Subject: Round robot vacuum with a sliding roller mop

Hello,

We supply floor robots to a large appliance manufacturer, who cuts our price at every yearly review. We need a new round robot vacuum whose roller mop slides out to the right, along the skirting. Volume is 200,000 a year, and the cost ex works should stay below 120 euros.

It must pass under furniture 110 mm off the floor, and turn on the spot, mop in, between chair legs 450 mm apart. It may weigh 3.5 kg, tanks empty. The mop should wipe 20 mm beyond the body, and also everything just vacuumed in that pass. Wet parts must stay off carpet with 10 mm pile. Thresholds go up to 24 mm, and cruising speed is at least 0.25 m/s.

The battery is 14.4 V and the robot is rated at 110 W, for 25 minutes at that power. We want 18 kPa of suction and 90 ml of clean water. People lean on these robots with 100 N, and knock the extended mop's end rearward with 30 N.

It docks in our existing station, which takes a rear wall of 175 mm radius and supplies 16.4 V at up to 10 A. Measured from the robot's centre and the floor:
- charging contacts, 32 x 11 mm: 51.5 mm either side, 78 mm up
- water ports, 15 mm: 8.2 mm either side, 32.5 mm up (left fills, right drains)
- guide pegs, for tapered pockets 21 x 17 mm: 28 mm either side, 32.5 mm up
- dust suction, 29 mm, from below: 25 mm behind centre, 42 mm to the left

The contacts must be dead away from the station. IEC 60335-2-2 applies.

We mould plastics and assemble by hand. We have no two-colour presses, and our line staff change often, so nothing may need fitting or adjusting by skill.

Regards,
Purchasing and Product Planning

---

**What sets the size**

The station fixes the rear wall at 175 mm radius, so the body is a 350 mm circle, 353 mm over the bumper's lip. Height is the tighter limit. The bin, the fan and a mop that lifts fill the body up to 94 mm, and the covers bring it to 98.8 mm. A lidar turret on top would add its 15 mm head: 114 mm, over the 110 mm limit. The lidar therefore sits inside, behind a slot in the bumper. It sees nothing behind the robot, so the robot has to turn to look round.

**A roller too long for its circle**

The mop lies across the body, 90 mm behind the axle. At the carriage's rear edge the circle's chord is 259 mm. The carriage needs 11 mm more than its roller, so the longest roller that parks inside is about 248 mm. Slid out until it wipes 20 mm beyond the body, that roller would end 51 mm left of centre, while the suction mouth reaches 66 mm. A strip of 15 mm would stay unwiped.

I take a 270 mm roller. Fully out, its pile ends 23.8 mm beyond the body on the right and 67.7 mm left of centre. The price is a parked corner that stands about 16 mm outside the circle. It turns at 191 mm radius, so the robot needs 382 mm between chair legs.

**Sliding, yielding and lifting**

An acetal sled runs on two 4 mm stainless rods with 55 mm of stroke. A rack bolted to the sled would pass every wall contact into the small gearbox. Instead the rack is separate and pushes through a coil spring, which lets the mop yield 12 mm at 6 to 11 N. The motor gives 0.08 N m at the pinion's 6.4 mm radius, 12.5 N before friction.

The carriage is guided by two 5 mm posts. A rearward 30 N at its end is carried by pads on the tunnel's walls once 0.3 mm of play is used up: 30 x (99 + 156) / 156 = 49 N on the outer rear pad.

A crank with 9 mm throw lifts the carriage by 15 mm. Wet carriage and spring need about 12 N at the top; 0.2 N m / 9 mm gives 22 N. A curved cover then turns under the roller and keeps drips off the carpet. It is the lowest wet part, at 22 + 15 - 24.9 = 12.1 mm.

The roller's planetary motor lies inside its tube, where it costs no length. It gives 0.35 N m. The floor takes at most about 8 N x 22 mm = 0.18 N m, even with a friction coefficient of 1; the rest is for the scraper.

**Getting over 24 mm**

The belly is 14 mm up, so a 24 mm edge under it lifts the body by 10 mm. Fixed wheels would hang free. Each 80 mm wheel therefore sits on a swing arm that drops 30 mm.

With full tanks and the mop up, a wheel carries about 18.5 N. To roll over a 24 mm edge it needs 18.5 N x 36.7 mm = 0.68 N m. The 6 W motor through 60.4:1 gives 0.5 N m at 80 rpm, and 0.85 N m at its limit.

Soft toothed wheels beside the tyres help at the edge. Motors of their own would cost two more drives, so the price aim decides: they run off the second gear of each wheel's train, at the tyre's rim speed, 5 mm clear of a level floor. The bumper's long skirt is a ramp, and skids on the caster fork lift the nose until the 24 mm caster can follow.

**Keeping the nose down**

The mop and tanks sit behind the axle. A steel block of 52 x 45 x 20 mm, 0.37 kg, stands about 130 mm ahead of it. With full tanks and the wet mop raised, I estimate the mass centre 10 mm ahead of the axle at 4.1 kg, a moment of about 40 kg mm. The block supplies 48 of that, so without it the robot would tip back.

**Air, dust and water**

A bought 100 W blower gives 22 kPa. Air goes from the hinged brush deck through a silicone boot into the bin, then through the filter and out by the left wheel hood. The brush turns at 1,200 rpm through 10:1. The bin's leaning port wedges onto a foam gasket above the station's suction, which draws a flap open.

The clean tank holds 110 ml. A pump feeds 32 outlets over the roller, a stainless blade strips it, and a second pump draws the dirty water into a sealed box that the station drains.

**Pieces for 200,000 a year**

- Large covers and tanks are moulded in ABS or PC-ABS.
- Gear cases and brackets are PA6-GF30; most gears are acetal or PA6.
- Without two-colour presses, the TPE tyre is a separate moulding, stretched onto its ABS hub and keyed.
- Most seals and pads are die-cut. Posts and pivot pins are cold headed.

Moulding shrinkage must not call for hand fitting. One post's bush is oval by 0.3 mm each way, the front rod's eyes likewise, and one magnet cup in the deck by 0.7 mm.

The price aim also sets the small drives. Brush lift, mop slide and carpet cover share one gearmotor type; only the mop lift needs a slower gearbox. One clamp and one crank serve wherever they are needed.

**Supply and moving leads**

The station already regulates 16.4 V, so the robot carries no charging converter. Two MOSFETs are to join the plates to the battery only when the controller finds the station; the model's wiring list doesn't have them yet. They don't limit the current, and 10 A into 4 Ah is 2.5 C, which can set fire to an unsuitable pack. The pack is therefore specified with a 10 A charge rating, which may cost more. Such cells are often bulkier, so its fit in the bay is still to be checked. Most of the main board's plugs sit along its edges. The carriage's hoses and leads lie in loops that roll as the sled moves.

**Building and servicing it**

Wheel modules, brush deck and mop carriage are built and run on the bench. The wheel modules and brush deck enter the chassis from below; sled, carriage, tanks and fan follow. The boards are plugged from above before the deck closes. The user lifts out the bin, unlatches the brush cover and pulls the roller after pressing one button. The battery sits behind a lid with two screws.

**Check against the brief**

- Height 110 mm: met, 98.8 mm.
- Turning between legs 450 mm apart: met, 382 mm with the mop in; only the side brush's soft arm and bristles reach further.
- Mass 3.5 kg: missed. I estimate 3.8 kg without wiring; the nose weight is the main cause. Leaving it out would give 3.4 kg, again without wiring, but the robot would tip back: can you accept the excess?
- Wiping 20 mm beyond the body: met, 23.8 mm. The end cover keeps the pile about 7 mm off the wall.
- Wiping all that was vacuumed: met, 67.7 mm against 66 mm at the left end.
- Carpet of 10 mm: met only with the robot level, 12.1 mm. The tail may dip as the wheels sink in: if the caster rides 2.1 x 124 / 90 = 2.9 mm higher than they do, the cover touches the pile. To be tested; if it touches, the mop needs a longer lift.
- Threshold of 24 mm: to be tested.
- Speed 0.25 m/s: met, 0.33 m/s.
- 14.4 V: met. 110 W: met by the controller. With the fan flat out, everything together would draw 12 A, or 173 W, so the controller turns the fan down whenever the total passes 110 W, mopping or not.
- 25 minutes: to be tested. A full pack gives 57.6 Wh / 110 W = 31 minutes, but the station's 16.4 V, 4.1 V a cell, fills it only to about 90%: 28 minutes at best. If the chosen pack falls short, it needs more capacity.
- Suction 18 kPa: the fan gives 22 kPa flat out. Held back to keep within 110 W, it is to be tested with the mop off, and missed while mopping: the other loads leave it 110 - (173 - 100) = 37 W, for about 22 x (37 / 100)^(2/3) = 11 kPa. Can you accept that? Clean water 90 ml: met, 110 ml.
- Leaning with 100 N: not shown yet. At 2.2 mm thick the top cover would bear about 70 N and the deck 90 N. Bending strength grows with the square of the thickness, so the cover is 2.8 mm thick, for 70 x (2.8 / 2.2)^2 = 113 N, and the deck 2.4 mm, for 90 x (2.4 / 2.2)^2 = 107 N. This adds about 0.08 kg. The deck's 7% in hand rests on an estimate, so its weakest section must be calculated, and both tested under a lasting load.
- 30 N on the mop's end: to be tested.
- Station interfaces: met as drawn. Dead contacts: not shown until the charge switch is added to the wiring list and tested. IEC 60335-2-2: to be tested.
- No two-colour moulding: met. No fitting by skill: to be tested; wrapping the roller's pile and hooking in the wheel springs are the doubtful steps.
- Cost below 120 euros: not costed; it must be worked out from suppliers' prices before release. The shared gearmotor, clamp and crank, the climbing wheels without motors and the missing converter serve it.

Known weak spots: bonded sensors cannot be changed in service. Bearing seats stay as moulded. The fan's outlet gasket may be squeezed too little, the brush latches press lightly, and the caster axle is a tight press in its fork. All of these stay open. Sensors that are to be serviced need clips or screws. The seats must be gauged on the first mouldings, the gasket's squeeze and the latches' force calculated across the tolerances, and the axle's 0.05 mm interference checked against cracking the fork.

The model that follows shows a pack of 27.6 x 132.4 x 38.4 mm. I can't release the robot until one with the 10 A charge rating is found to fit its bay. On the mass, and on the suction while mopping, I need your answer.

design.py (build123d, millimetres) builds the pieces and their assembly, and ends with product, the parts list, where each made piece names the folder of its shop programs. Part 1 of 5:

FILE: design.py
"""Round robot vacuum with a sliding roller mop. X forward, Y left, Z up; the mop is down and fully out."""

from math import acos, atan2, cos, degrees, dist, pi, radians, sin, sqrt, tan

from build123d import *


# ---------------------------------------------------------------- mouldings and screws
WALL, THIN, DRAFT, ROUND_DRAFT = 2.2, 1.8, 0.6, 0.7
SLOPE = tan(radians(DRAFT))
COVE, THIN_COVE = WALL / 2, THIN / 2  # the radii of inside corners
SHUT_OFF = 3  # the lean of a window's edges, where the mould's halves shut on each other
LEAN = tan(radians(SHUT_OFF))
BOSS, PILOT, CLEAR = 6, 2.3, 3.2  # for thread-forming screws 2.9
SMALL_BOSS, SMALL_PILOT, SMALL_CLEAR = 4.6, 1.7, 2.4  # for thread-forming screws 2.2
SIDES = (-1, 1)  # right, left

# ---------------------------------------------------------------- skin
HEIGHT = 98.8
SHELL_R, SHELL_IN, SHELL_Z, SHELL_TOP, SHELL_END = 175, 172.9, 21.5, 94.5, 93.5
BAND_Z, RIB_PITCH, RIB_DEPTH = 66.7, 2.7, 0.5
LEDGE_R, LEDGE_Z = 160, 88.4  # the shell's and the bumper's flange under the deck
BUMPER_R, BUMPER_IN, LIP_R, BUMPER_Z, BUMPER_END, BUMPER_TRAVEL = 175.5, 173.4, 176.5, 26, 88.7, 3
BUMPER_SWAY, SKIRT_Z, SKIRT_R = (2, 2.2), 21.2, 169.5  # on an oblique hit the bumper goes so far back and aside
LIDAR_SLOT, LIDAR_SLOT_Z = (-34.5, 58), (40, 68.5)
CAMERA_WINDOW, CAMERA_TOP, CAMERA_DIP = 62, 87.5, (31, 60.5)
EDGE_WINDOW = (16, 67, 31, 74.5)
VENT_X, VENT_Z, VENT_PITCH, VENT_HEIGHT = (-39, -21), 63.5, 4.1, 1.9
PANEL_Y, PANEL_TOP = 73, 87
PLATE_Y, PLATE_Z, PLATE_SIZE, PLATE_T, PLATE_LEG = 51.5, 78, (32, 11), 0.5, 28
PORT_Y, PORT_Z, PORT_FLOOR, DOCK_POCKET = 8.2, 32.5, -165.6, (17.5, 38.5, 24, 41)
DOCK_WINDOW = (28, 67.5, 85.5)
PANEL_SCREWS = [(-154.5, side * 31) for side in SIDES]
PANEL_LUG_Z = 84
DECK_R, DECK_TOP, DECK_T = 165, 95.2, 2.4  # deck and top cover are thicker than the other walls, for a leaning hand
DECK_Z = DECK_TOP - DECK_T
COVER_R, COVER_TOP = 164.5, 98
BUTTON_X, BUTTON_Z, BUTTON_ARM, BUTTON_WIDTH, BUTTON_ARMS = 99, 97.2, 34, 12.6, (60, 180, 300)
MAGNETS = [(17, side * 130) for side in SIDES]
MAGNET_PLAY = 0.7  # the cover's left boss has so much more room either way in its oval cup, for the two mouldings' shrinkage
RESET, POWER = (60, -44), (60, -72)

# ---------------------------------------------------------------- chassis
FLOOR_Z, FLOOR_R, TAIL_R, BELLY_Z = 22, 166, 172.4, 14
FLOOR_TOP = FLOOR_Z + WALL
HOOD_Z, TUNNEL_X, TUNNEL_Z = 84, (-120, -52), 67.5
HOOD_TOP, TUNNEL_TOP = HOOD_Z + WALL, TUNNEL_Z + WALL
BRUSH_WELL = (-5.5, 69.4, -88.3, 88.3)
BAY, BAY_Z, BATTERY_Z, BATTERY_HEIGHT = (71.4, 100.6, -51, 83), 61, 19.5, 38.4
SHELL_POSTS = [(x, side * y) for x, y in ((-57, 149), (-112, 108)) for side in SIDES]
HOOD_POSTS = [(36, side * 145) for side in SIDES]
FRONT_POSTS = [(135, side * 74) for side in SIDES]
BUMPER_POSTS = HOOD_POSTS + FRONT_POSTS
POST_TOP = LEDGE_Z + 2
BELLY_SCREWS = [(-27, -75), (-27, 12), (78, -88), (90, 104), (108, -59), (112, 60)]
LID_SCREWS = [(80, -57.5), (86, 89.5)]
BOARD_Z, BOARD_T = 68, 1.6
BOARD_OUTLINE = [(34, -86), (124, -86), (124, 66), (72, 66), (72, 26), (34, 26)]
BOARD_LUGS, BOARD_BOSSES, BOARD_POST = [(38, -82), (38, 22)], [(96, -30), (98, 46)], (118, -65)
BOARD_SCREWS = BOARD_LUGS + BOARD_BOSSES + [BOARD_POST]
# the main board's sockets: x, y, the angle of the row of pins, and their number
SOCKETS = {"right wheel": (54, -80, 0, 6), "right sensors": (39, -69, 90, 5), "speaker": (39, -56, 90, 2), "rear sensors": (39, -6, 90, 6), "left wheel": (39, 10, 90, 6), "carriage": (51, 22, 0, 7),
           "mop lift": (66.6, 22, 0, 5), "mop slide": (80, 22, 0, 5), "rinse pump": (88, 13.5, 0, 2), "main brush": (63, 15, 0, 2), "thermistor": (105.5, 46.7, 0, 2), "battery": (92, 66, 0, 2), "fan": (112, 66, 180, 4),
           "charger": (72, 36, 90, 2), "jet pump": (120, 46.5, 90, 2), "left front": (120, 35, 90, 5), "lidar": (120, 20, 90, 4), "camera": (63.5, -19, 90, 4), "keys": (119.5, -18, 90, 5), "right front": (120, -36, 90, 6),
           "side brush": (117, -82, 0, 2), "brush lift": (102, -82, 0, 5), "edge sensor": (86, -82, 0, 4), "stirrer": (75, -82, 0, 2), "waste pump": (67, -82, 0, 2)}
XT30_SOCKETS, VH_SOCKETS, XH_SOCKETS = ("battery", "charger"), ("fan",), ("main brush", "keys")  # 30 A and 10 A at the edge, 3 A upright
ZH_SOCKETS = ("right sensors", "rear sensors", "left front", "right front")  # 1 A, all with 5 V on pin 2 and ground on pin 3; no motor's plug fits them. The others are PH, 2 A
DECK_PROPS = [([BOARD_BOSSES[1], BOARD_POST], BOARD_Z + BOARD_T + 1.8), ([(66, side * 97) for side in SIDES], HOOD_TOP)]
KEY_BOARD, KEY_Z, KEY_HEIGHT, KEY_SCREWS, KEY_SOCKET_Y = (50, 108, -79, 12), 85, 2.5, [(55, -58), (103, -10), (88, 7)], -22
DROP_SENSORS = [(157, a) for a in (-58.5, -17.5, 17.5, 58.5)]
CARPET_SENSOR, LIDAR, LIDAR_Z, LIDAR_EARS = (122, -52), (134, 29), 33, 21
FASCIA_POSTS, FASCIA_Z, FASCIA_R = [(133.5, side * 57.5) for side in SIDES], 64, 170
CAMERA_SCREWS = [(148, side * 31) for side in SIDES]
NOZZLE_Y, NOZZLE_Z, NOZZLE_X, JET_D, JET_DIP = 43, 79, 160, 0.8, 15
TEE = (134, NOZZLE_Y, NOZZLE_Z)
EDGE_SCREWS = [(24.5, -156), (33.5, -155.5)]
LEAF_X, LEAF_T, LEAF_SPAN, LEAF_Z, LEAF_SCREW = 162.8, 0.8, 120, (27.5, 35.5), (152, 0, 39)
SPEAKER, SPEAKER_D, END_SWITCH_X, SEAT = (-73.5, -137.5), 23, -67, 0.5  # each bonded part lies in a shallow seat
FLAGS, FLAG_GAP, FLAG_ANGLE = [(151, side * 60.5) for side in SIDES], 2.7, 35  # each flag cuts its beam when the hit comes from its own side or from ahead
WEIGHT, WEIGHT_Z, WEIGHT_SCREWS, WEIGHT_THREAD = (103.5, 155.5, -52, -7), (31.2, 51.2), [(111, -30), (140, -35)], 8

# ---------------------------------------------------------------- drive modules: (X, Z) of each axis, and depths outward from the case's back
TYRE_D, TYRE_W, RIM_D, TRACK = 80, 21, 68, 230
CASE_Y = 126.5
AXLE, PIVOT, DROP = (0, TYRE_D / 2), (54, 30), 32
STAGES = [(0.5, 12, 42), (0.6, 12, 46), (0.8, 12, 54)]  # module, pinion, wheel: 60.4 to 1
CLIMB_TEETH, CLIMB_R, CLIMB_DEPTH = 32, 24, (15.8, 21.3)
SHIFT, FACE, INNER_ROW, OUTER_ROW, CASE_DEPTH = 0.3, 3.8, 2.3, 6.5, 10.9
CLUSTER_GATE = (5.2, 0, 0)  # on a pad beside the hub, outside the face that runs on its boss
GEAR_PIN, PIN_FOOT, PIN_SEAT = (3, 12), 0.7, 3.05  # the pins lie captive in blind seats
D_PRESSED, D_BONDED = (2.94, 2.45), (3.06, 2.55)  # bores for an N20's D shaft: the cranks are captive, the pinions are not
CASE_SCREWS = [(20, 63), (58, 43), (16.5, 19.5)]
PEG, PEG_D, SPRING_Y, SPRING_X, SPRING_D, SPRING_WIRE = (50, 78), 4, 133.5, -45, 6.5, 0.6
CAM_R, CAM_ARC, CAM_RAMP, CAM_T = (34, 52.2), (79, 104), (4, 1.2), 2.6  # the drop switch's cam, about the pivot; its ramp's angle and fall
DROP_SWITCH_X, DROP_SWITCH_Y, DROP_SWITCH_TAIL, PLUNGER = 44, CASE_Y + CAM_T / 2, 9.5, (1.5, 7.3)
BLOCK_Y, BLOCK_W, BLOCK_SCREW_X, BLOCK_SCREW_PITCH = 114.3, 24, 76.5, 9
CASTER_X, CASTER_TRAIL, CASTER_D, CASTER_WELL, CASTER_ROOF, FORK_Y, AXLE_SEAT, SKID_Z = 131, 7, 24, 51.2, 28, 11.2, 2.95, 3.8
REAR_ROLLER, REAR_ROLLER_D = (-154, 19), 14
REAR_WINDOW, REAR_CAP, REAR_CAP_Y, REAR_CAP_Z = (REAR_ROLLER_D + 1.6, 19), (2.8, 2.4), 10.8, REAR_ROLLER[1] + 1.6  # the chassis's window round the roller, and its caps over the stubs

# ---------------------------------------------------------------- brushes
BRUSH, BRUSH_D, BRUSH_Y, BRUSH_TWIST = (43, 19), 38, (-72.6, 64), 120
IDLE_NECK, DRIVE_NECK, BRUSH_SHIFT = 5.8, 1.5, 4  # with the cover off the roll slides so far to the right, and drops out
BRUSH_TUBE, BRUSH_BORE, SLEEVE_BORE = 18, 14, 17.9
CHAMBER_R, CHAMBER_Y, DECK_PIVOT, BRUSH_RISE, BRUSH_SINK = 20.4, (-79, 67), (-1, 19), 9, 2.5
STACK, STACK_Z, COLLAR_Z, BLADE_Y = (3, 17, -47, 7), 32, 38, (-73, 61)
LATCHES, FRONT_HOOKS = [(11, -64), (11, 44)], (-45, 30)  # a latch's y is that of its tab, which a finger pushes toward the middle
LATCH_WIDTH, LATCH_TOP, LATCH_LEG, LATCH_GAP, FINGER = 11, 32, 1.5, 3.4, 16
BRUSH_STAGES = [(0.8, 12, 40), (0.6, 14, 42)]  # 10 to 1
BRUSH_CASE_Y, BRUSH_CASE_SCREWS, BRUSH_LID_SCREWS = 70, [(33, 42), (57.5, 41)], [(35.5, 60.5), (58, 60.5), (27, 11)]
CRANK_THROW, CRANK_PIN, FLOAT = 9, 4, 3  # at work the cranks park so far below what they lift, which then rides on the floor
BRUSH_CRANK, BRUSH_CRANK_TURN = (78.5, -75, 37), 70
SIDE_R, SIDE_ANGLE, SIDE_WALL, SIDE_ROOF, SIDE_LIFT, SIDE_TURN, SIDE_PIN_Z, HUB_D, SIDE_ARM_Z = 161.5, -44, 146, 47, 5, 120, 37, 23, 13
TUFTS = [[(12.5, -20.5, 12), (-3, -41, 7), (-23, -61.5, 1.7)], [(13, -30, 12), (0, -50, 7), (-17, -70.5, 1.7)]]

# ---------------------------------------------------------------- mop
MOP_X, MOP_Z, ROLLER_LENGTH, ROLLER_D = -90, 22, 270, 44  # over the free pile
MOP_REACH, MOP_STROKE, MOP_LIFT, LIFT_PLAY, SHIELD_TURN, CUSHION = 25.8, 55, 15, 0.4, 115, 12
ROLLER_Y = (-LIP_R - MOP_REACH, -LIP_R - MOP_REACH + ROLLER_LENGTH)
TUBE_D, TUBE_BORE = 36, 33
HOUSING_R, HOUSING_TOP, HOUSING_FRONT, HOUSING_Y, HOUSING_RIB = 27.5, 50, -53.5, (-193, 72.5), 3.7
END_Y, FELT_T = -206, 1
OUTLETS, MANIFOLD_X, MANIFOLD_Y = 32, -75.5, (-180, 56)
SCRAPER_Z, SCRAPER_T, SCRAPER_X, SCRAPER_SCREWS = 27, 0.5, (-64.8, -56.2), [(-59.6, y) for y in (-180, -116, -40, 4, 56)]  # its flat foot
SCRAPER_RISE, SCRAPER_BLADE = 20, 5.6  # the blade's slope and width: its edge stands 1.2 into the pile
TRAY, TRAY_Z, TRAY_WALL, TRAY_CATCHES = (-67.2, -56, -200.5, 67), 12.5, 1.3, (-148, 30)
NIPPLE_Y, PICKUP_X = -68, -60.5
LIFT_X, YOKE_Y, LIFT_MOTOR_Y, SHIELD_MOTOR_Y = -86, -53, -44, 66
LIFT_POSTS, POST_SEAT, MOP_SPRING, LEAD_WAY = [(LIFT_X, -70), (LIFT_X, -3)], (45.6, 50.4), (LIFT_X, -86), (-101.5, 1.5)
POST_PLAY = 0.3  # the left post's bush is oval by so much either way, and forgives the posts' spacing
MOP_SPRING_SIZE, SLIDE_SPRING_SIZE, SPRING_CUP_Z = (8, 0.6), (6.4, 0.6), 88  # outside and wire
FRONT_PADS, REAR_PADS, PAD_PLAY = [(-112, 10), (-45, 16), (50, 10)], (-100, -95, 45, 50), 0.3  # they bear on the tunnel's walls and take the floor's drag
DRIVE_END_SCREWS, DRIVE_NOSE = [(-58.5, 44), (-69, 44.5)], 0
SHIELD_GEARS, SHIELD_ARC, SHIELD_R, RING_Y = (0.8, 28, 58), (105, 204), (23.4, 24.9), (69, 72.2)
HOOK_ARC, HOOK_Y, RING_GROOVE, RING_LUG, PILE_LENGTH = 178, (-203.6, -200), (18.2, 20.3), (80, 90), 268
SLED_Z, SLED_Y, RODS_X, ROD_Z, ROD_D = 71, (-93, 16), (-113, -56.5), 77, 4
SLIDE_GEAR, RACK_X, RACK_EDGE, SLED_BAR, RACK_EYES = (0.8, 16), -121.5, -108.4, 4.4, (-60.5, 9.5)
GUARD, GUARD_Z = (-105, -76, 74, 137), 84.6  # the tunnel's roof rises over the cover pinion's way and carries the hoses
GEARMOTOR_LENGTH, CLAMP_EARS, CLAMP_RISE, CLAMP_BOSS, CLAMP_BACK = 25, 10, 3, 2.7, 13  # the bosses end under the ears, so that the screws squeeze the motor

# ---------------------------------------------------------------- air and water
BIN, BIN_Z, BIN_SHELF, BIN_RIM, BIN_TOP = (-44, 20, -92, 30), 32, (-7, 42), 79, 94.4
BIN_WELL, OUTLET, OUTLET_Y = (-47, 23.5, -95, 56.5), (-38, 6, 62, BIN_TOP), 51.5
FILTER, FILTER_Z, LID_SEAT = (-35, 11, -82, 20), 73, 82.6
FOAM, SQUEEZED, OUTLET_GASKET = 1.5, 1, (3.5, 2.4)  # the bin's seals and the fan's gasket, free and fitted
FLAP_PORT, FLOOR_PORT, PORT_FRAME = (-34, -16, 38, 54), (-37, -13, 35.6, 49), (-39, -11, 32.6, 60.6)
PORT_FACE, PORT_LEAN, PORT_GASKET, PORT_ROOF = 31.2, 8, (2.8, 2), 58  # the bin's port leans, so that it wedges onto its gasket, free and fitted
GRIP_Y, GRIP_Z, GRIP_ROOM = (-45, -17), 85, 16
EXHAUST, EXHAUST_Y = (-47, -25, 64, HOOD_TOP), 102.6
FAN, FAN_D, FAN_Y = (-16, 59), 62, (65, 97)
FAN_SCREWS, FAN_FEET = [(-40, 51), (9.5, 51), (9.5, 70)], [(-36, 82), (-12, 82)]
TANK_X, TANK_Y, TANK_R, CLEAN_TOP, DIRTY_TOP = (-123, -158.8), 10.5, 169.5, 71, 60  # the clean tank holds 110 ml
TANK_WALL, TANK_CORNER = 1.5, 3
TANK_GATES = [(-139, side * 50, FLOOR_TOP) for side in SIDES]  # each sprue's scar stands in a dimple of the chassis
TANK_SCREWS, TANK_NIPPLES, VENT, IMPELLER = [(-134, 28), (-134, 62)], [(-146, 33), (-131, 45), (-133, 74), (-133, 87)], (-148, 58), (-148, -52)
IMPELLER_D, IMPELLER_BLADE = 12, 3.6
LEVEL_SENSOR, LEVEL_Z, LEVEL_ANGLE = (30, 14, 1.2), 42, 154
PUMP_D, PUMP_LENGTH, CRADLE = 17, 40, (22, 20.5, 16)
RINSE_PUMP, WASTE_PUMP, JET_PUMP, CRADLE_BACK = (-63, 104), (-93, -113), (108, 100), 20  # the faces with the nipples


def polar(r, angle, centre=(0, 0)):
    return (centre[0] + r * cos(radians(angle)), centre[1] + r * sin(radians(angle)))


def bearing_to(a, b):
    return degrees(atan2(b[1] - a[1], b[0] - a[0]))


def centres(module, pinion, wheel):
    return module * (pinion + wheel) / 2


def swung(point, about, angle):
    return polar(dist(point, about), bearing_to(about, point) + angle, about)


SECOND = polar(centres(*STAGES[2]), 10, AXLE)
FIRST = polar(centres(*STAGES[1]), 38, SECOND)
WHEEL_MOTOR = polar(centres(*STAGES[0]), 15, FIRST)
CLIMBER = polar(centres(*STAGES[2][:2], CLIMB_TEETH), -60, SECOND)
BRUSH_CLUSTER = polar(centres(*BRUSH_STAGES[1]), 84, BRUSH)
BRUSH_MOTOR = polar(centres(*BRUSH_STAGES[0]), 84, BRUSH_CLUSTER)
SIDE_BRUSH = polar(SIDE_R, SIDE_ANGLE)
MOP = (MOP_X, MOP_Z)
SHIELD_PINION = (MOP_X, MOP_Z + centres(*SHIELD_GEARS))
SLIDE_PINION = (RACK_X - SLIDE_GEAR[0] * SLIDE_GEAR[1] / 2, 0)
LIFT_CRANK = (LIFT_X, SLED_Z + WALL + 5)
CRANK_AT = degrees(acos(1 - FLOAT / CRANK_THROW))  # from its lowest point, where its pin takes up the load
MOP_UP, CRANK_RISE = 180 - CRANK_AT, FLOAT - CRANK_THROW + CRANK_PIN / 2
YOKE_Z = LIFT_CRANK[1] + CRANK_RISE
END_SWITCHES, END_SWITCH_Z = [(END_SWITCH_X, y) for y in (SLED_Y[0] - 3, SLED_Y[1] + MOP_STROKE + 3)], TUNNEL_TOP - SEAT
ROD_Y = (SLED_Y[0] - 7, SLED_Y[1] + MOP_STROKE + 7)


# ================================================================ sketches and features
# A sketch lies square to an axis: its coordinates are (x, y) for Z, (x, z) for Y and (y, z) for X.
FRAMES = {"Z": (Plane.XY, 1), "Y": (Plane.XZ, -1), "X": (Plane.YZ, 1)}


def poly(*corners):
    """A polygon; a third number rounds that corner."""
    ends = []
    for before, corner, after in zip(corners[-1:] + corners, corners, corners[1:] + corners[:1]):
        here, r = Vector(corner[:2]), corner[2] if len(corner) > 2 else 0
        back, on = (Vector(before[:2]) - here).normalized(), (Vector(after[:2]) - here).normalized()
        half = radians(back.get_angle(on)) / 2
        ends.append([here + back * (r / tan(half)), here + (back + on).normalized() * (r / sin(half) - r), here + on * (r / tan(half))] if r else [here])
    arcs = [Edge.make_three_point_arc(*end) for end in ends if len(end) == 3]
    lines = [Edge.make_line(a[-1], b[0]) for a, b in zip(ends, ends[1:] + ends[:1]) if (a[-1] - b[0]).length > 1e-5]
    return outline(lines + arcs)


def outline(edges):
    face = Face(Wire(edges))
    return face if face.normal_at().Z > 0 else -face


def rect(x0, x1, y0, y1, r=0, grow=0):
    (x0, x1), (y0, y1) = sorted((x0, x1)), sorted((y0, y1))
    return poly((x0 - grow, y0 - grow, r), (x1 + grow, y0 - grow, r), (x1 + grow, y1 + grow, r), (x0 - grow, y1 + grow, r))


def patch(at, length, width, r=0, angle=0):
    return Pos(*at) * Rot(0, 0, angle) * rect(-length / 2, length / 2, -width / 2, width / 2, r)


def disc(at, d):
    return Pos(*at[:2]) * Face(Wire.make_circle(d / 2))


def discs(places, d):
    return [disc(at, d) for at in places]


def belt(*circles):
    """The outline of a belt round circles (x, y, r), listed anticlockwise."""
    ways = [bearing_to(a, b) - degrees(acos((a[2] - b[2]) / dist(a[:2], b[:2]))) for a, b in zip(circles, circles[1:] + circles[:1])]
    edges = []
    for c, after, start, end in zip(circles, circles[1:] + circles[:1], ways[-1:] + ways, ways):
        edges.append(Edge.make_three_point_arc(*(polar(c[2], a, c) for a in (start, start + (end - start) % 360 / 2, end))))
        edges.append(Edge.make_line(polar(c[2], end, c), polar(after[2], end, after)))
    return outline(edges)


def slot(a, b, width):
    return belt((*a[:2], width / 2), (*b[:2], width / 2))


def sector(r0, r1, a0, a1, centre=(0, 0)):
    arcs = [Edge.make_three_point_arc(*(polar(r, a, centre) for a in (a0, (a0 + a1) / 2, a1))) for r in (r0, r1)]
    return outline(arcs + [Edge.make_line(polar(r0, a, centre), polar(r1, a, centre)) for a in (a0, a1)])


def regular(sides, flats):
    return poly(*(polar(flats / 2 / cos(pi / sides), (k + 0.5) * 360 / sides) for k in range(sides)))


def flatted(d, across):
    """A shaft or bore with one flat."""
    return disc((0, 0), d) & rect(-d, d, -d, across - d / 2)


def grown(sketch, by):
    return outline(sketch.faces()[0].outer_wire().offset_2d(by, kind=Kind.INTERSECTION).edges())


def handed(sketch, side):
    return sketch if side > 0 else outline((Rot(180, 0, 0) * sketch).edges())


def teeth(module, count, shift=0):
    """A spur gear of 20 degrees with a tooth on +x, and 0.2 modules of backlash in a pair."""
    pitch, alpha = module * count / 2, radians(20)
    root, tip, base = pitch + (shift - 1.25) * module, pitch + (shift + 1) * module, pitch * cos(alpha)

    def half(r):
        roll = acos(min(base / r, 1))
        return degrees((pi / 2 + 2 * shift * tan(alpha) - 0.1) / count + tan(alpha) - alpha - tan(roll) + roll)

    flanks = [[polar(r, k * 360 / count + way * half(r)) for r in (root, pitch + shift * module, tip)[::-way]] for k in range(count) for way in (-1, 1)]
    return outline([edge for a, b in zip(flanks, flanks[1:] + flanks[:1]) for edge in (Edge.make_three_point_arc(*a), Edge.make_line(a[-1], b[0]))])


def meshed(driver, angle, count, follower, own):
    """The angle at which a gear of own teeth meshes with a driver of count teeth that stands at angle."""
    line = bearing_to(driver, follower)
    return line + 180 + 180 / own + (line - angle) * count / own


def prism(sketch, start, end, axis="Z", draft=DRAFT):
    """A sketch drawn from start to end along an axis; it narrows by the draft on its way."""
    frame, way = FRAMES[axis]
    along, solids = Vector(0, 0, way * (end - start)), []
    for face in (face for part in (sketch if isinstance(sketch, list) else [sketch]) for face in part.faces()):
        solid = Solid.extrude(face, along)
        if draft:
            walls = [f for f in solid.faces() if abs(f.normal_at().Z) < 0.5]
            solid = solid.draft(walls, Plane((0, 0, 0), z_dir=along), draft * (ROUND_DRAFT / DRAFT if len(walls) == 1 else 1))
        solids.append(frame.offset(way * start) * solid)
    return solids


def turned(profile, at=(0, 0), axis="Z", arc=(0, 360)):
    """A profile of (radius, height) revolved about an axis through at."""
    frame, way = FRAMES[axis]
    section = Rot(0, 0, arc[0]) * (Plane.XZ * poly(*((r, way * h, *rest) for r, h, *rest in profile)))
    return frame * (Pos(*at[:2]) * Solid.revolve(section, arc[1] - arc[0], Axis.Z))


def pad(sketch, start, end, axis="Z", draft=DRAFT):
    add(prism(sketch, start, end, axis, draft))


def pocket(sketch, start, end, axis="Z", draft=DRAFT):
    add(prism(sketch, start, end, axis, draft), mode=Mode.SUBTRACT)


def block(sketch, start, end, axis="Z"):
    pad(sketch, start, end, axis, 0)


def through(sketch, start, end, axis="Z"):
    pocket(sketch, start, end, axis, 0)


def holes(places, d, start, end, axis="Z"):
    through(discs(places, d), start, end, axis)


def pilots(places, d, mouth, end, axis="Z"):
    """Drafted holes for thread-forming screws, d across halfway down."""
    pocket(discs(places, d + abs(end - mouth) * tan(radians(ROUND_DRAFT))), mouth, end, axis)


def bosses(places, d, root, tip, axis="Z"):
    """Drafted bosses, d across at the tip."""
    pad(discs(places, d), tip, root, axis, -DRAFT)


def spin(profile, at=(0, 0), axis="Z", arc=(0, 360), mode=Mode.ADD):
    add([turned(profile, place, axis, arc) for place in (at if isinstance(at, list) else [at])], mode=mode)


def common(a, b):
    """What two solids share."""
    return (a[0] if isinstance(a, list) else a).intersect(b[0] if isinstance(b, list) else b).solids()


def sharp_edges(solid, hollow):
    """A solid's inside corners, or if not hollow its outside ones."""
    normals = {}
    for face in solid.faces():
        for edge in face.edges():
            normals.setdefault(edge, []).append(face.normal_at(edge @ 0.5))
    return [edge for edge, n in normals.items() if n[0].get_angle(n[-1]) > 30 and solid.is_inside(edge @ 0.5 + (n[0] - n[-1]) * 0.05) == hollow]


def rounded(solids, r, *flat):
    """Solids with their outside edges rounded, but for those that lie on the levels flat."""
    return [solid.fillet(r, [edge for edge in sharp_edges(solid, False) if all(abs((edge @ 0.5).Z - z) > 0.01 for z in flat)]) for solid in solids]


def coved(solids, r):
    """Solids fused into one, with its inside corners rounded."""
    solid = (solids[0] + solids[1:]).solid()
    return solid.fillet(r, sharp_edges(solid, True))


# ================================================================ skin
def ribbed(r, count):
    """The ribbed band of shell and bumper, from its lower edge up."""
    return [p for k in range(count) for z in [BAND_Z + k * RIB_PITCH] for p in ((r, z - 0.65), (r - RIB_DEPTH, z), (r, z + 0.65))]


def inside(r, z):
    """A drafted inner wall that is r at the floor."""
    return r - (z - FLOOR_Z) * tan(radians(ROUND_DRAFT))


def mop_opening():
    top = MOP_Z + MOP_LIFT + HOUSING_R + 1.7
    return poly((MOP_X - 32, 10), (MOP_X - 32, SHELL_Z - 1), (MOP_X - 29.4, SHELL_Z + 3), (MOP_X - 29.4, top, 29), (-48.5, top, 1), (-48.5, 10))


def make_shell():
    with BuildPart() as shell:
        top_in = inside(SHELL_IN, 92.2)
        spin([(SHELL_IN, SHELL_Z), (SHELL_R, SHELL_Z), *ribbed(SHELL_R, 10), (SHELL_R, SHELL_TOP, 1), (DECK_R + 0.5, SHELL_TOP + 0.3), (DECK_R + 0.4, POST_TOP), (LEDGE_R, POST_TOP),
              (LEDGE_R, LEDGE_Z), (DECK_R + 2.4, LEDGE_Z), (DECK_R + 2.6, 92.2), (top_in, 92.2)], arc=(SHELL_END, 360 - SHELL_END))
        # the ends turn in toward the bumper gap
        pad([handed(poly((-11.2, 173.9), (-7, 167), (-10, 167), (-14, 173.2)), side) for side in SIDES], SHELL_TOP - 0.6, SHELL_Z + 0.3)
        through(poly((-14, SHELL_TOP + 0.5), (-6, SHELL_TOP - 3), (-6, SHELL_TOP + 0.5)), -180, 180, "Y")  # and their upper corners are cut back
        block([slot(post, polar(LEDGE_R - 1, bearing_to((0, 0), post)), 11) for post in SHELL_POSTS], LEDGE_Z, POST_TOP)
        block([slot(post, polar(LEDGE_R + 0.5, bearing_to((0, 0), post)), 7) for post in PANEL_SCREWS], LEDGE_Z, POST_TOP)
        bosses(PANEL_SCREWS, SMALL_BOSS, LEDGE_Z + 0.5, PANEL_LUG_Z)
        holes(SHELL_POSTS, CLEAR, LEDGE_Z, POST_TOP)
        pilots(PANEL_SCREWS, SMALL_PILOT, PANEL_LUG_Z, POST_TOP)
        add(common(prism(mop_opening(), -110, -176, "Y", -DRAFT), turned([(171, 0), (180, 0), (180, 80), (171, 80)])), mode=Mode.SUBTRACT)
        add(common(prism(rect(-PANEL_Y, PANEL_Y, 10, PANEL_TOP, 2.5, 0.15), -156, -176, "X", -DRAFT), turned([(171, 0), (180, 0), (180, 90), (171, 90)])), mode=Mode.SUBTRACT)
        for side, count in zip(SIDES, (7, 9)):
            pocket([rect(*VENT_X, z - VENT_HEIGHT / 2, z + VENT_HEIGHT / 2) for z in (VENT_Z - k * VENT_PITCH for k in range(count))], side * 176, side * 167.8, "Y")
        # the right-hand vent's slats run on as shallow grooves
        add([turned([(SHELL_R + 0.2, z - 1), (SHELL_R - 0.5, z - 0.3), (SHELL_R - 0.5, z + 0.3), (SHELL_R + 0.2, z + 1)], arc=(253, 265)) for z in (VENT_Z - k * VENT_PITCH for k in range(10))], mode=Mode.SUBTRACT)
    return shell.part


def dock_pocket(side, grow=0):
    """A tapered pocket for the station's guide peg."""
    y0, y1, z0, z1 = DOCK_POCKET
    return prism(rect(side * y0, side * y1, z0, z1, 3 + grow, grow + 0.6), -177, -161 + grow, "X", 9)


def plate_place(side):
    """A charging plate's face, with z outward and x level."""
    angle = 180 - side * degrees(atan2(PLATE_Y, sqrt(SHELL_R**2 - PLATE_Y**2)))
    return Rot(0, 0, angle) * Pos(SHELL_R - 0.6, 0, PLATE_Z) * Plane.YZ.location


def make_rear_panel():
    with BuildPart() as panel:
        spin([(SHELL_IN, SHELL_Z), (SHELL_R, SHELL_Z), (SHELL_R, BAND_Z - 0.1), (SHELL_R - 0.4, BAND_Z + 0.3), (SHELL_R, BAND_Z + 0.7), (SHELL_R, PANEL_TOP), (SHELL_IN, PANEL_TOP)], arc=(150, 210))
        add(prism(rect(-PANEL_Y, PANEL_Y, 10, PANEL_TOP, 2.5), -156, -176, "X"), mode=Mode.INTERSECT)
        room = turned([(0, SHELL_Z + 0.3), (SHELL_R - 1, SHELL_Z + 0.3), (SHELL_R - 1, PANEL_TOP), (0, PANEL_TOP)])
        for side in SIDES:
            add(common(dock_pocket(side, 1.4), room))
        ports = [(side * PORT_Y, PORT_Z) for side in SIDES]
        spin([(0, -173.6), (7.9, -173.6), (7.9, -172.4), (6.6, -171), (6.4, -164), (2, -164), (1.9, -159), (0, -159)], ports, "X")
        spin([(0, -176), (7.9, -176), (7.6, -174.6), (5, -171.6), (4.8, PORT_FLOOR), (1.1, PORT_FLOOR), (1, -158), (0, -158)], ports, "X", mode=Mode.SUBTRACT)
        add(dock_pocket(-1) + dock_pocket(1), mode=Mode.SUBTRACT)
        # two lugs hang the panel under the shell's flange
        for x, y in PANEL_SCREWS:
            add(common(prism(rect(y - 3.6, y + 3.6, PANEL_LUG_Z - 2.2, PANEL_LUG_Z + 0.1), -173, x + 3.4, "X"), room))
        holes(PANEL_SCREWS, SMALL_CLEAR, PANEL_LUG_Z - 3, PANEL_LUG_Z + 1)
        half, z0, z1 = DOCK_WINDOW
        add(common(prism(rect(-half, half, z0, z1, 1.5, 1.2), -175, -168, "X", 0), turned([(SHELL_IN - 0.5, 0), (SHELL_IN + 1, 0), (SHELL_IN + 1, 90), (SHELL_IN - 0.5, 90)])))
        pocket(rect(-half + 1.5, half - 1.5, z0 + 1.5, z1 - 1.5, 1), -176, -168, "X")
        seat = rect(-half, half, z0, z1, 0.5, 0.1) + patch((16.6, z0), 6, 1.2)  # with a nick for the window's gate scar
        add(common(prism(seat, -176, -168, "X"), turned([(SHELL_R - 1.1, 0), (180, 0), (180, 90), (SHELL_R - 1.1, 90)])), mode=Mode.SUBTRACT)
        for side in SIDES:
            add(plate_place(side) * prism(patch((0, 0), PLATE_SIZE[0] + 0.4, PLATE_SIZE[1] + 0.4, 2), -PLATE_T, 2, draft=-20)[0], mode=Mode.SUBTRACT)
            pocket([patch((side * PLATE_Y, PLATE_Z + way * (PLATE_SIZE[1] / 2 - 0.5)), PLATE_LEG + 1, 1.4) for way in SIDES], -173, -156, "X")
    return panel.part


def make_dock_window():
    half, z0, z1 = DOCK_WINDOW
    with BuildPart() as window:
        block(sector(SHELL_R - 1.1, SHELL_R, 165, 195), z0 - 1, z1 + 1)
        add(prism(rect(-half, half, z0, z1, 0.5), -171, -176, "X"), mode=Mode.INTERSECT)
    return window.part


def make_charging_plate():
    (length, height), t = PLATE_SIZE, PLATE_T
    with BuildPart() as plate:
        edge = height / 2
        block(patch((0, 0), length, height - 4 * t, 1.5), -t, 0)
        channel = poly((-edge, -4), (-edge, 0, 2 * t), (edge, 0, 2 * t), (edge, -4), (edge - t, -4), (edge - t, -t, t), (t - edge, -t, t), (t - edge, -4))
        block(channel, -PLATE_LEG / 2, PLATE_LEG / 2, "X")
    return plate.part


def brush_notch(grow, flare):
    """The bumper's notch over the side brush; its flanks open outward."""
    rings = [Rot(0, 0, SIDE_ANGLE) * (Plane.YZ.offset(x) * poly((-39 - out, 13), (39 + out, 13), (16.5 + out, 46.5 + grow + lift), (-16.5 - out, 46.5 + grow + lift))).outer_wire()
             for x, out, lift in ((164, grow - flare, -0.2), (180, grow + flare, 0.2))]
    return Solid.make_loft(rings, ruled=True)


def edge_frame(grow, r):
    x0, x1, z0, z1 = EDGE_WINDOW
    return common(prism(rect(x0, x1, z0, z1, 1.5 + grow, grow), -150, -177, "Y", -DRAFT), turned([(r[0], 0), (r[1], 0), (r[1], 90), (r[0], 90)]))


def edge_bevel(r=174.4, width=2.4):
    """The bevel round the edge sensor's window, from radius r outward."""
    x0, x1, z0, z1 = EDGE_WINDOW
    a0, a1 = (-degrees(acos(x / r)) for x in (x0, x1))
    plan = poly(polar(r - 4, a0), polar(r, a0), polar(2 * width, a0 - 45, polar(r, a0)), polar(r + 9, (a0 + a1) / 2), polar(2 * width, a1 + 45, polar(r, a1)), polar(r, a1), polar(r - 4, a1 - 0.6))
    return common(turned([(r, z0), (r + width, z0 - width), (r + width, z1 + width), (r, z1)]), prism(plan, 0, 90, draft=0))


def make_bumper():
    with BuildPart() as bumper:
        spin([(BUMPER_IN, BUMPER_Z), (LIP_R, BUMPER_Z), (LIP_R, 27), (BUMPER_R, 28.4), *ribbed(BUMPER_R, 11), (BUMPER_R, HEIGHT - 0.5), (BUMPER_R - 0.5, HEIGHT), (174, HEIGHT), (173.6, HEIGHT - 0.4), (172.8, POST_TOP - 0.3, 1),
              (LEDGE_R, POST_TOP - 0.3), (LEDGE_R, LEDGE_Z - 0.2), (inside(BUMPER_IN, LEDGE_Z), LEDGE_Z - 0.2, 1)], arc=(-BUMPER_END, BUMPER_END))
        add(common(brush_notch(4.5, 7), turned([(174.5, BUMPER_Z), (LIP_R + 0.5, BUMPER_Z), (LIP_R + 1, 44), (LIP_R - 0.6, 51), (174.5, 51)])))
        add(brush_notch(0, 9), mode=Mode.SUBTRACT)
        add(edge_frame(2.2, (174.5, BUMPER_R + 0.3)))
        add(edge_frame(0, (171, 180)), mode=Mode.SUBTRACT)
        add(edge_bevel(), mode=Mode.SUBTRACT)
        through(poly((0, HEIGHT - 5.5), (9.5, HEIGHT + 0.5), (0, HEIGHT + 0.5)), -180, 180, "Y")  # the upper corners are cut back
        z0, z1 = LIDAR_SLOT_Z
        spin([(171, z0 + 0.1), (177, z0 - 0.1), (177, z1 + 0.1), (171, z1 - 0.1)], arc=LIDAR_SLOT, mode=Mode.SUBTRACT)
        add(common(prism(rect(-CAMERA_WINDOW, CAMERA_WINDOW, z1 - 5, CAMERA_TOP, 1), 178, 155, "X"), turned([(171, 0), (180, 0), (180, 90), (171, 90)])), mode=Mode.SUBTRACT)
        # tabs float on the chassis posts, in windows whose V the spring seats on them; two flags cut the optical switches
        tabs = [belt((x + 1.5, y, 9), (*polar(LEDGE_R + 1, bearing_to((0, 0), (x, y))), 9.5)) for x, y in BUMPER_POSTS]
        block(tabs, LEDGE_Z - 0.2, POST_TOP - 0.3)
        (back, aside), r = BUMPER_SWAY, BOSS / 2 + 0.3
        through([belt((x + 0.3, y, r), (x + back - 0.2, y - aside + 0.2, r), (x + BUMPER_TRAVEL - 0.3, y, r), (x + back - 0.2, y + aside - 0.2, r)) for x, y in BUMPER_POSTS], LEDGE_Z - 1, POST_TOP)
        pad([patch(flag, 3.4, 1.8, 0, side * FLAG_ANGLE) for side, flag in zip(SIDES, FLAGS)], LEDGE_Z, FASCIA_Z + 3.5)
    return bumper.part


def make_long_skirt():
    """Its underside is a ramp that rides up a 24 mm step."""
    tongue, top = BUMPER_IN - 1.4, BUMPER_Z + 1.2
    with BuildPart() as skirt:
        spin([(SKIRT_R, SKIRT_Z), (SKIRT_R + 0.8, SKIRT_Z), (LIP_R, BUMPER_Z - 0.5), (LIP_R, BUMPER_Z), (BUMPER_IN - 0.1, BUMPER_Z), (BUMPER_IN - 0.2, top), (tongue, top), (tongue - 0.1, BUMPER_Z - 0.8),
              (SKIRT_R, SKIRT_Z + 2.2)], arc=(SIDE_ANGLE + 11.8, BUMPER_END))
    return skirt.part


def make_short_skirt():
    start, end = -BUMPER_END, SIDE_ANGLE - 11.8
    with BuildPart() as skirt:
        spin([(SKIRT_R, SKIRT_Z), (LIP_R - 0.8, SKIRT_Z), (LIP_R, SKIRT_Z + 0.8), (LIP_R - 0.05, BUMPER_Z), (BUMPER_IN + 0.6, BUMPER_Z), (BUMPER_IN + 0.5, SKIRT_Z + THIN), (SKIRT_R, SKIRT_Z + THIN)], arc=(start, end))
        for angle in (start + 3, (start + end) / 2, end - 3):  # ribs locate it inside the bumper
            pad(patch(polar(BUMPER_IN - 0.5, angle), 2.6, 1.4, 0, angle), SKIRT_Z + 1, BUMPER_Z)
            pad(patch(polar(BUMPER_IN - 0.9, angle), 1.5, 1.2, 0, angle), BUMPER_Z, BUMPER_Z + 1.2)
    return skirt.part


def camera_dip(drop=0):
    y, z = CAMERA_DIP
    return poly((-CAMERA_WINDOW, 90), (-CAMERA_WINDOW, LIDAR_SLOT_Z[1] + drop), (-y, z + drop), (y, z + drop), (CAMERA_WINDOW, LIDAR_SLOT_Z[1] + drop), (CAMERA_WINDOW, 90))


LIDAR_GATE_AT = sum(LIDAR_SLOT) / 2
LIDAR_GATE = (*polar(171.1, LIDAR_GATE_AT), LIDAR_SLOT_Z[0] + 0.03)


def make_lidar_window():
    z0, z1 = LIDAR_SLOT_Z
    with BuildPart() as window:
        spin([(173.2, z0 + 0.03), (175.2, z0 + 0.03), (174.9, z1 - 0.05), (173.5, z1 - 0.05)], arc=(LIDAR_SLOT[0] - 1, LIDAR_SLOT[1] + 1))
        add(prism(sector(165, 185, LIDAR_SLOT[0] + 0.02, LIDAR_SLOT[1] - 0.02), z0, z1), mode=Mode.INTERSECT)
        through(camera_dip(), 150, 180, "X")
        pad(patch(polar(171.5, LIDAR_GATE_AT), 4.6, 5, 1, LIDAR_GATE_AT), LIDAR_GATE[2], z0 + 1.8)  # a tab inside takes the sprue, clear of the bumper
    return window.part


def make_bumper_spring():
    """A flat blade whose tips stand 0.9 into the bumper, with a foot folded back."""
    x, _, z = LEAF_SCREW
    with BuildPart() as spring:
        block(rect(-LEAF_SPAN / 2, LEAF_SPAN / 2, *LEAF_Z, 1), LEAF_X, LEAF_X + LEAF_T, "X")
        block(poly((LEAF_X, LEAF_Z[1]), (LEAF_X + LEAF_T, LEAF_Z[1]), (LEAF_X + LEAF_T, z + LEAF_T, 5 * LEAF_T), (x - 4.5, z + LEAF_T), (x - 4.5, z), (LEAF_X, z, 4 * LEAF_T)), -4.5, 4.5, "Y")
        holes([LEAF_SCREW], CLEAR, z, z + LEAF_T)
    return spring.part


def star(grow=0):
    """The three-armed outline of the start button."""
    half, corners = BUTTON_WIDTH / 2 + grow, []
    for angle in BUTTON_ARMS:
        tip = polar(BUTTON_ARM + half, angle)
        corners += [(*polar(half, angle - 90, tip), half), (*polar(half, angle + 90, tip), half), (*polar(half / sin(pi / 3), angle + 60), 9 - grow)]
    return poly(*corners)


BUTTON_PEGS = [(BUTTON_X - r, 0) for r in (25, 35)]
MICROPHONES = [polar(30, angle, (BUTTON_X, 0)) for angle in BUTTON_ARMS]


def make_button():
    """Bonded to the deck by the tip of its rear arm; the rest gives under a finger and presses the key below."""
    with BuildPart() as button:
        block(Pos(BUTTON_X, 0) * star(), BUTTON_Z, HEIGHT)
        chamfer(button.faces().sort_by(Axis.Z)[-1].edges(), 0.4)
        block(discs(BUTTON_PEGS, 3.4), DECK_TOP, BUTTON_Z)
        block(discs(BUTTON_PEGS, 2.4), DECK_Z, DECK_TOP)
        pad(disc((BUTTON_X, 0), 3), BUTTON_Z, KEY_Z + BOARD_T + KEY_HEIGHT + 0.3)
        holes(MICROPHONES, 1.4, BUTTON_Z, HEIGHT)
    return button.part


def make_top_cover():
    with BuildPart() as cover:
        spin([(0, DECK_TOP), (COVER_R - 4, DECK_TOP), (COVER_R, COVER_TOP - 1.2), (COVER_R, COVER_TOP - 0.3), (COVER_R - 0.3, COVER_TOP), (0, COVER_TOP)])
        # the surface rises in three facets between the button's arms
        foot, crown = (Pos(BUTTON_X, 0, z) * poly(*((*polar(r, angle), 6) for angle in BUTTON_ARMS)) for r, z in ((58, COVER_TOP - 0.1), (20, HEIGHT - 0.1)))
        loft([foot, crown], ruled=True)
        through(Pos(BUTTON_X, 0) * star(0.6), DECK_TOP, HEIGHT)
        block(discs(MAGNETS, 9.6), DECK_TOP - 2.6, DECK_TOP)
        holes(MAGNETS, 6.1, DECK_TOP - 2.6, DECK_TOP - 0.6)
    return cover.part


def rod_ends():
    return [(x, y - way * 3.5) for x in RODS_X for y, way in zip(ROD_Y, SIDES)]


RECESS_X, RAMP_Y = BIN[1] + 5 + GRIP_ROOM, (BIN_WELL[2] - 0.5, BIN[2] - 2.1)


def finger_recess():
    """In front of the bin well, and open toward it."""
    return rounded(prism(rect(BIN_WELL[1] - 4, RECESS_X, GRIP_Y[0] - 2, GRIP_Y[1] + 2, 2.2), DECK_TOP, GRIP_Z - 1, draft=SHUT_OFF), COVE, DECK_TOP)


def ramp_wedges():
    """The flanks of the bin well's ramps, which widen upward."""
    return prism([rect(x - 0.6, x + 0.6, RAMP_Y[0], RAMP_Y[1] + 2) for x in (-32, 8)], 81, DECK_TOP, draft=-SHUT_OFF)

def make_deck():
    posts, (round_cup, oval_cup) = SHELL_POSTS + BUMPER_POSTS, MAGNETS
    oval = [polar(MAGNET_PLAY, side * 90, oval_cup) for side in SIDES]
    with BuildPart() as deck:
        # the plate and the bin well, with a finger recess in front, and gaps for the bin's hood and for cables
        for plan, foot in ((rect(*BIN_WELL, 4, THIN), 81), (rect(BIN_WELL[1] - 6, RECESS_X + 2, GRIP_Y[0] - 4, GRIP_Y[1] + 4, 4), GRIP_Z - 3)):
            add(coved(prism(disc((0, 0), 2 * DECK_R), DECK_Z, DECK_TOP, draft=0) + prism(plan, DECK_Z, foot), COVE))
        pocket([rect(*BIN_WELL, 2.2), rect(OUTLET[0] - 7.5, OUTLET[1] + 12, 40, 70), rect(18, 30, -100, -86)], DECK_Z, 81, draft=-DRAFT)
        through(rect(*BIN_WELL, 2.2), DECK_Z, DECK_TOP)
        add(finger_recess(), mode=Mode.SUBTRACT)
        wall, face = RAMP_Y
        for wedge in ramp_wedges():  # two ramps press the bin onto the fan's gasket
            add(common(prism(poly((wall, 81), (face, 81), (face - 0.1, 89), (wall, DECK_TOP)), *BIN_WELL[:2], "X", 0), wedge))
        # cups for the screws and the magnets, a recess for the switches
        bosses(posts, 10, DECK_Z, POST_TOP)
        pad([disc(round_cup, 13.4), slot(*oval, 13.4)], DECK_TOP - 6.4, DECK_Z, draft=-DRAFT)
        block(slot(RESET, (POWER[0], POWER[1] - 6), 19), DECK_Z - 1.6, DECK_Z)
        holes(posts, 6.6, POST_TOP + THIN, DECK_TOP)
        holes(posts, CLEAR, POST_TOP, DECK_TOP)
        through([disc(round_cup, 10), slot(*oval, 10)], DECK_TOP - 2.8, DECK_TOP)
        holes(MAGNETS, 6.1, DECK_TOP - 4.8, DECK_TOP)
        through(slot(RESET, (POWER[0], POWER[1] - 6), 15), DECK_TOP - 2, DECK_TOP)
        through([disc(RESET, 4), patch((POWER[0], POWER[1] + 1.5), 4.4, 8)], DECK_Z - 2, DECK_TOP)
        # shallow fields: round the button, and for two labels
        through([disc((BUTTON_X, 0), 86) - Pos(BUTTON_X, 0) * star(1), rect(-7, 28, 59, 81, 2), slot((81, -71), (81, -78), 18)], DECK_TOP - 0.4, DECK_TOP)
        bosses(KEY_SCREWS, SMALL_BOSS, DECK_Z, KEY_Z + BOARD_T)
        pilots(KEY_SCREWS, SMALL_PILOT, KEY_Z + BOARD_T, DECK_Z - 0.4)
        bosses(rod_ends(), 3, DECK_Z, ROD_Z + ROD_D / 2)  # fingers hold the mop's rods down
        for places, foot in DECK_PROPS:  # props carry a leaning hand down to the chassis
            bosses(places, 3.8, DECK_Z, foot)
        holes(BUTTON_PEGS, 2.5, DECK_Z, DECK_TOP)
        holes([(BUTTON_X, 0)], 5, DECK_Z, DECK_TOP)
        holes(MICROPHONES, 1.5, DECK_Z, DECK_TOP)
    return deck.part


def belly(r, wall=0):
    """The dished underside, or with a wall the room inside it."""
    if wall:
        return turned([(0, BELLY_Z + wall), (r - 24.3, BELLY_Z + wall), (r - wall - 1.4, FLOOR_Z + 0.5), (0, FLOOR_Z + 0.5)])
    return turned([(0, BELLY_Z), (r - 24, BELLY_Z), (r, FLOOR_Z - 0.5), (r, FLOOR_Z), (0, FLOOR_Z)])


def screw_cups(places):
    """Cups that reach up to the chassis floor and sink the heads."""
    bosses(places, 9.6, BELLY_Z + 1, FLOOR_Z)
    pocket(discs(places, 6.6), BELLY_Z - 0.1, FLOOR_Z - 2)
    holes(places, CLEAR, BELLY_Z, FLOOR_Z)


def battery_lid_outline(grow=0):
    return rect(BAY[0] + 0.4, BAY[1] + 1, LID_SCREWS[0][1] - 6.5, LID_SCREWS[1][1] + 6.5, 4 + grow, grow)


PORT_DUCT, PORT_DUCT_D = ((FLOOR_PORT[0] + FLOOR_PORT[1]) / 2, (FLOOR_PORT[2] + FLOOR_PORT[3]) / 2), 29


def belly_room():
    return rounded(common(belly(FLOOR_R - 2, 2), prism(rect(TUNNEL_X[1] + 2.3, 200, -200, 200), FLOOR_Z + 1, 10)), 1, FLOOR_Z + 0.5)


def make_bottom_plate():
    x0, x1, y0, y1 = BRUSH_WELL
    with BuildPart() as plate:
        add(common(belly(FLOOR_R - 2), prism(rect(TUNNEL_X[1] + 0.3, 200, -200, 200), FLOOR_Z, 10)))
        add(belly_room(), mode=Mode.SUBTRACT)
        # screw cups, a duct down from the emptying port, and forks for the brush deck's trunnions
        screw_cups(BELLY_SCREWS)
        bosses([PORT_DUCT], PORT_DUCT_D + 4, BELLY_Z + 1, FLOOR_Z)
        fillet([edge for edge in sharp_edges(plate.solid(), True) if edge.length > PORT_DUCT_D * pi], 1)  # the duct's foot
        for side in SIDES:
            pad(rect(DECK_PIVOT[0] - 6, DECK_PIVOT[0] + 6, side * y1, side * (y1 + 2.8)), BELLY_Z + 1, FLOOR_Z)
            pocket(poly((DECK_PIVOT[0] - 2.8, 23), (DECK_PIVOT[0] - 2.6, DECK_PIVOT[1] - 2.55, 2.4), (DECK_PIVOT[0] + 2.6, DECK_PIVOT[1] - 2.55, 2.4), (DECK_PIVOT[0] + 2.8, 23)), side * (y1 - 1), side * (y1 + 4), "Y", 0)
        pocket(disc(PORT_DUCT, PORT_DUCT_D), BELLY_Z - 0.1, FLOOR_Z + 0.1)
        wheel_way = poly((-44, 101), (47, 101), (47, 125.7), (67.5, 125.7), (67.5, 149), (-28, 149), (-28, 129), (-44, 129))
        openings = [handed(wheel_way, side) for side in SIDES] + [rect(x0, x1 - 0.4, y0, y1), disc((CASTER_X, 0), CASTER_WELL), disc(SIDE_BRUSH, 76), battery_lid_outline(0.5), disc(CARPET_SENSOR, 13.4)]
        through(openings + discs(EDGE_SCREWS, 6.4) + [patch(polar(*at), 8, 17, 3.8, at[1]) for at in DROP_SENSORS], BELLY_Z - 1, FLOOR_Z + 1)
        through([slot((-13, -24), (-13, -7), 15)], BELLY_Z, BELLY_Z + 0.4)
    return plate.part


def make_battery_lid():
    with BuildPart() as lid:
        block(battery_lid_outline(), BELLY_Z, BELLY_Z + 2)
        screw_cups(LID_SCREWS)
        pad([rect(x - 0.7, x + 0.7, BAY[2] + 3, BAY[3] - 3) for x in (78, 94)], BELLY_Z + 1, BATTERY_Z)
        through(slot((87.2, -18), (87.2, 58), 24), BELLY_Z, BELLY_Z + 0.4)
    return lid.part


def make_battery_pad():
    """Bonded under the bay's roof; it holds the pack down and lets its cells swell."""
    with BuildPart() as foam:
        block(rect(BAY[0] + 5, BAY[1] - 5, BAY[2] + 12, BAY[3] - 20, 2), BAY_Z - 4.5, BAY_Z)
    return foam.part


REAR_SCREWS, REAR_RIM = [(x, side * y) for x, y in TANK_SCREWS for side in SIDES], FLOOR_Z - 0.3


def tail_room():
    return common(turned([(0, 17.8), (156.6, 17.8), (TAIL_R - 0.4, FLOOR_Z + 0.3), (0, FLOOR_Z + 0.3)]), prism(rect(-200, TUNNEL_X[0] - 2, -106, 106), FLOOR_Z + 1, 10))


def rear_roller_seats():
    x, z = REAR_ROLLER
    return prism(poly((x - 1.8, 23), (x - 1.6, z - 1.55, 1.4), (x + 1.6, z - 1.55, 1.4), (x + 1.8, 23)), -13, 13, "Y", 0)


def make_rear_plate():
    x, screws = REAR_ROLLER[0], REAR_SCREWS
    with BuildPart() as plate:
        add(common(turned([(0, 16), (157, 16), (TAIL_R, FLOOR_Z - 1.7), (TAIL_R, REAR_RIM), (0, REAR_RIM)]), prism(rect(-200, TUNNEL_X[0] - 0.2, -108, 108), FLOOR_Z, 10)))
        add(tail_room(), mode=Mode.SUBTRACT)
        bosses(screws, 9.6, 17, FLOOR_Z)
        pocket(discs(screws, 6.6), 15.9, FLOOR_Z - 2)
        holes(screws, CLEAR, 16, FLOOR_Z)
        pad([rect(x - 4.5, x + 4.5, side * 9.3, side * 12) for side in SIDES], 17, REAR_RIM)
        add(rear_roller_seats(), mode=Mode.SUBTRACT)
        through(rect(x - 7.6, x + 7.6, -9.3, 9.3, 0.5), 15, FLOOR_Z)
        through(slot((-130, 76), (-137, 76), 13), 16, 16.4)
    return plate.part


NOZZLE_SEATS = [Pos(side * NOZZLE_Y, NOZZLE_Z) * flatted(6, 5.5) for side in SIDES]  # the flat aims the jet
BUMPER_SWITCHES = [(polar(-FLAG_GAP, side * FLAG_ANGLE, flag), side * FLAG_ANGLE) for side, flag in zip(SIDES, FLAGS)]


def make_fascia():
    """Carries the camera and both nozzles behind the bumper's window."""
    with BuildPart() as fascia:
        wing = poly((FASCIA_R - 3.2, 27.2), (FASCIA_R - 5.2, 27.2), (NOZZLE_X - 2.5, 33), (NOZZLE_X - 2.5, 52), (156.4, 58), (158.4, 58), (NOZZLE_X, 52), (NOZZLE_X, 34), (FASCIA_R - 3.4, 29.4))
        add(coved(prism(rect(127, 180, -67.5, 67.5), FASCIA_Z, FASCIA_Z + 2, draft=0) + prism([handed(wing, side) for side in SIDES], FASCIA_Z + 1, CAMERA_TOP - 0.3), THIN_COVE))
        add(prism(disc((0, 0), 2 * FASCIA_R), FASCIA_Z, CAMERA_TOP, draft=0), mode=Mode.INTERSECT)
        bosses(CAMERA_SCREWS, SMALL_BOSS, FASCIA_Z + 1, FASCIA_Z + 7)
        pilots(CAMERA_SCREWS, SMALL_PILOT, FASCIA_Z + 7, FASCIA_Z + 1)
        holes(FASCIA_POSTS, CLEAR, FASCIA_Z, FASCIA_Z + 2)
        through(NOZZLE_SEATS, 155, 162, "X")
        pad(patch(TEE[:2], 5, 2.4), FASCIA_Z + 1, NOZZLE_Z - 2.5)
        through([patch(at, 5.2, 13.2, 0, angle) for at, angle in BUMPER_SWITCHES], FASCIA_Z + 2 - SEAT, FASCIA_Z + 2 + THIN_COVE)
    return fascia.part


def nozzle_blank():
    with BuildPart() as nozzle:
        spin([(0, 3.6), (1.8, 3.6), (2.2, 2), (4.6, 2), (5, 2.8), (6.2, 2.8), (6.45, 2), (6.5, 0), (2, 0), (1.9, -8), (1.05, -8), (0.95, 2), (0, 2)])
        block(Rot(0, 0, 90) * flatted(5.9, 5.4) - disc((0, 0), 3), -2.6, 0)
    return nozzle.part


JET = Plane((0, 0, 1.5), z_dir=(sin(radians(JET_DIP)), 0, cos(radians(JET_DIP))))  # it meets the floor 0.28 m ahead


def make_nozzle():
    with BuildPart() as nozzle:
        add(nozzle_blank())
        add(Solid.make_cylinder(JET_D / 2, 3, JET), mode=Mode.SUBTRACT)
    return nozzle.part


# ================================================================ chassis
def hood(side, grow=0):
    """The dust hood over a drive module."""
    plan = poly((-49.6, 101.5), (24.6, 101.5), (24.6, 90.5), (69.4, 90.5), (69.4, 143), (66, 149), (-29, 149), (-29, 140), (-49.6, 140))
    return handed(grown(plan, grow) if grow else plan, side)


def side_bay(grow=0):
    return Rot(0, 0, SIDE_ANGLE) * poly((SIDE_WALL - grow, -14 - grow), (175, -31 - 1.3 * grow), (175, 31 + 1.3 * grow), (SIDE_WALL - grow, 14 + grow))


def clamp_ears(face, axis, way):
    """Where a gearmotor's clamp is screwed down; the motor's face is at face, and its shaft points along way."""
    x, y = face
    return [(x - way * CLAMP_BACK, y + side * CLAMP_EARS) if axis == "X" else (x + side * CLAMP_EARS, y - way * CLAMP_BACK) for side in SIDES]


BLOCK_SCREWS = [(BLOCK_SCREW_X, side * BLOCK_Y + way * BLOCK_SCREW_PITCH / 2) for side in SIDES for way in SIDES]
LIDAR_SCREWS = [(LIDAR[0] + way * LIDAR_EARS, LIDAR[1]) for way in SIDES]
SIDE_SCREWS = [polar(5.5, SIDE_ANGLE + way * 90, SIDE_BRUSH) for way in SIDES]
SLIDE_SCREWS = [(SLIDE_PINION[0], way * 4.5) for way in SIDES]


UNDER_SCREWS = BELLY_SCREWS + LID_SCREWS + BLOCK_SCREWS
TALL_POSTS = [(FRONT_POSTS, LEDGE_Z - 0.3), (FASCIA_POSTS, FASCIA_Z), ([BOARD_POST], BOARD_Z)]
ANCHORS = [(SPRING_X, side * SPRING_Y) for side in SIDES]
MOTOR_ROOM, MOTOR_COLLAR, LUG_Z, SLEEVE_TOP = (11.4, 17), 17, 55, 41.8
VENT_WAY, VENT_ROOF = (VENT_X[0] - 2, VENT_X[1] + 2, 132, 180), 66  # from the left hood to the shell's vent


def guard_plan(grow=0):
    x0, x1, y0, y1 = GUARD
    return poly((x0 - grow, y0 - 8), (x1 + grow, y0 - 8), (x1 + grow, y1 + grow), (x0 + 11 - grow / 2, y1 + grow), (x0 - grow, y1 - 10 + grow / 2))


def leaning_rim(r):
    """A cone on the floor: it ends the wells that open outward."""
    return turned([(0, FLOOR_Z), (r, FLOOR_Z), (r - (HEIGHT - FLOOR_Z) * LEAN, HEIGHT), (0, HEIGHT)])


def leaning_end(y, z):
    """All that lies left of a plane through y and z, which leans to the left."""
    return prism(poly((y - (z - FLOOR_Z) * LEAN, FLOOR_Z), (200, FLOOR_Z), (200, HEIGHT), (y + (HEIGHT - z) * LEAN, HEIGHT)), -200, 200, "X", 0)[0]


def port_plane(gap):
    """The leaning face of the bin's emptying port, or one that is gap off it; z points away from the bin."""
    return Pos(0, PORT_FACE, BIN_Z) * Rot(-90 - PORT_LEAN, 0, 0) * Pos(0, BIN_Z, gap)
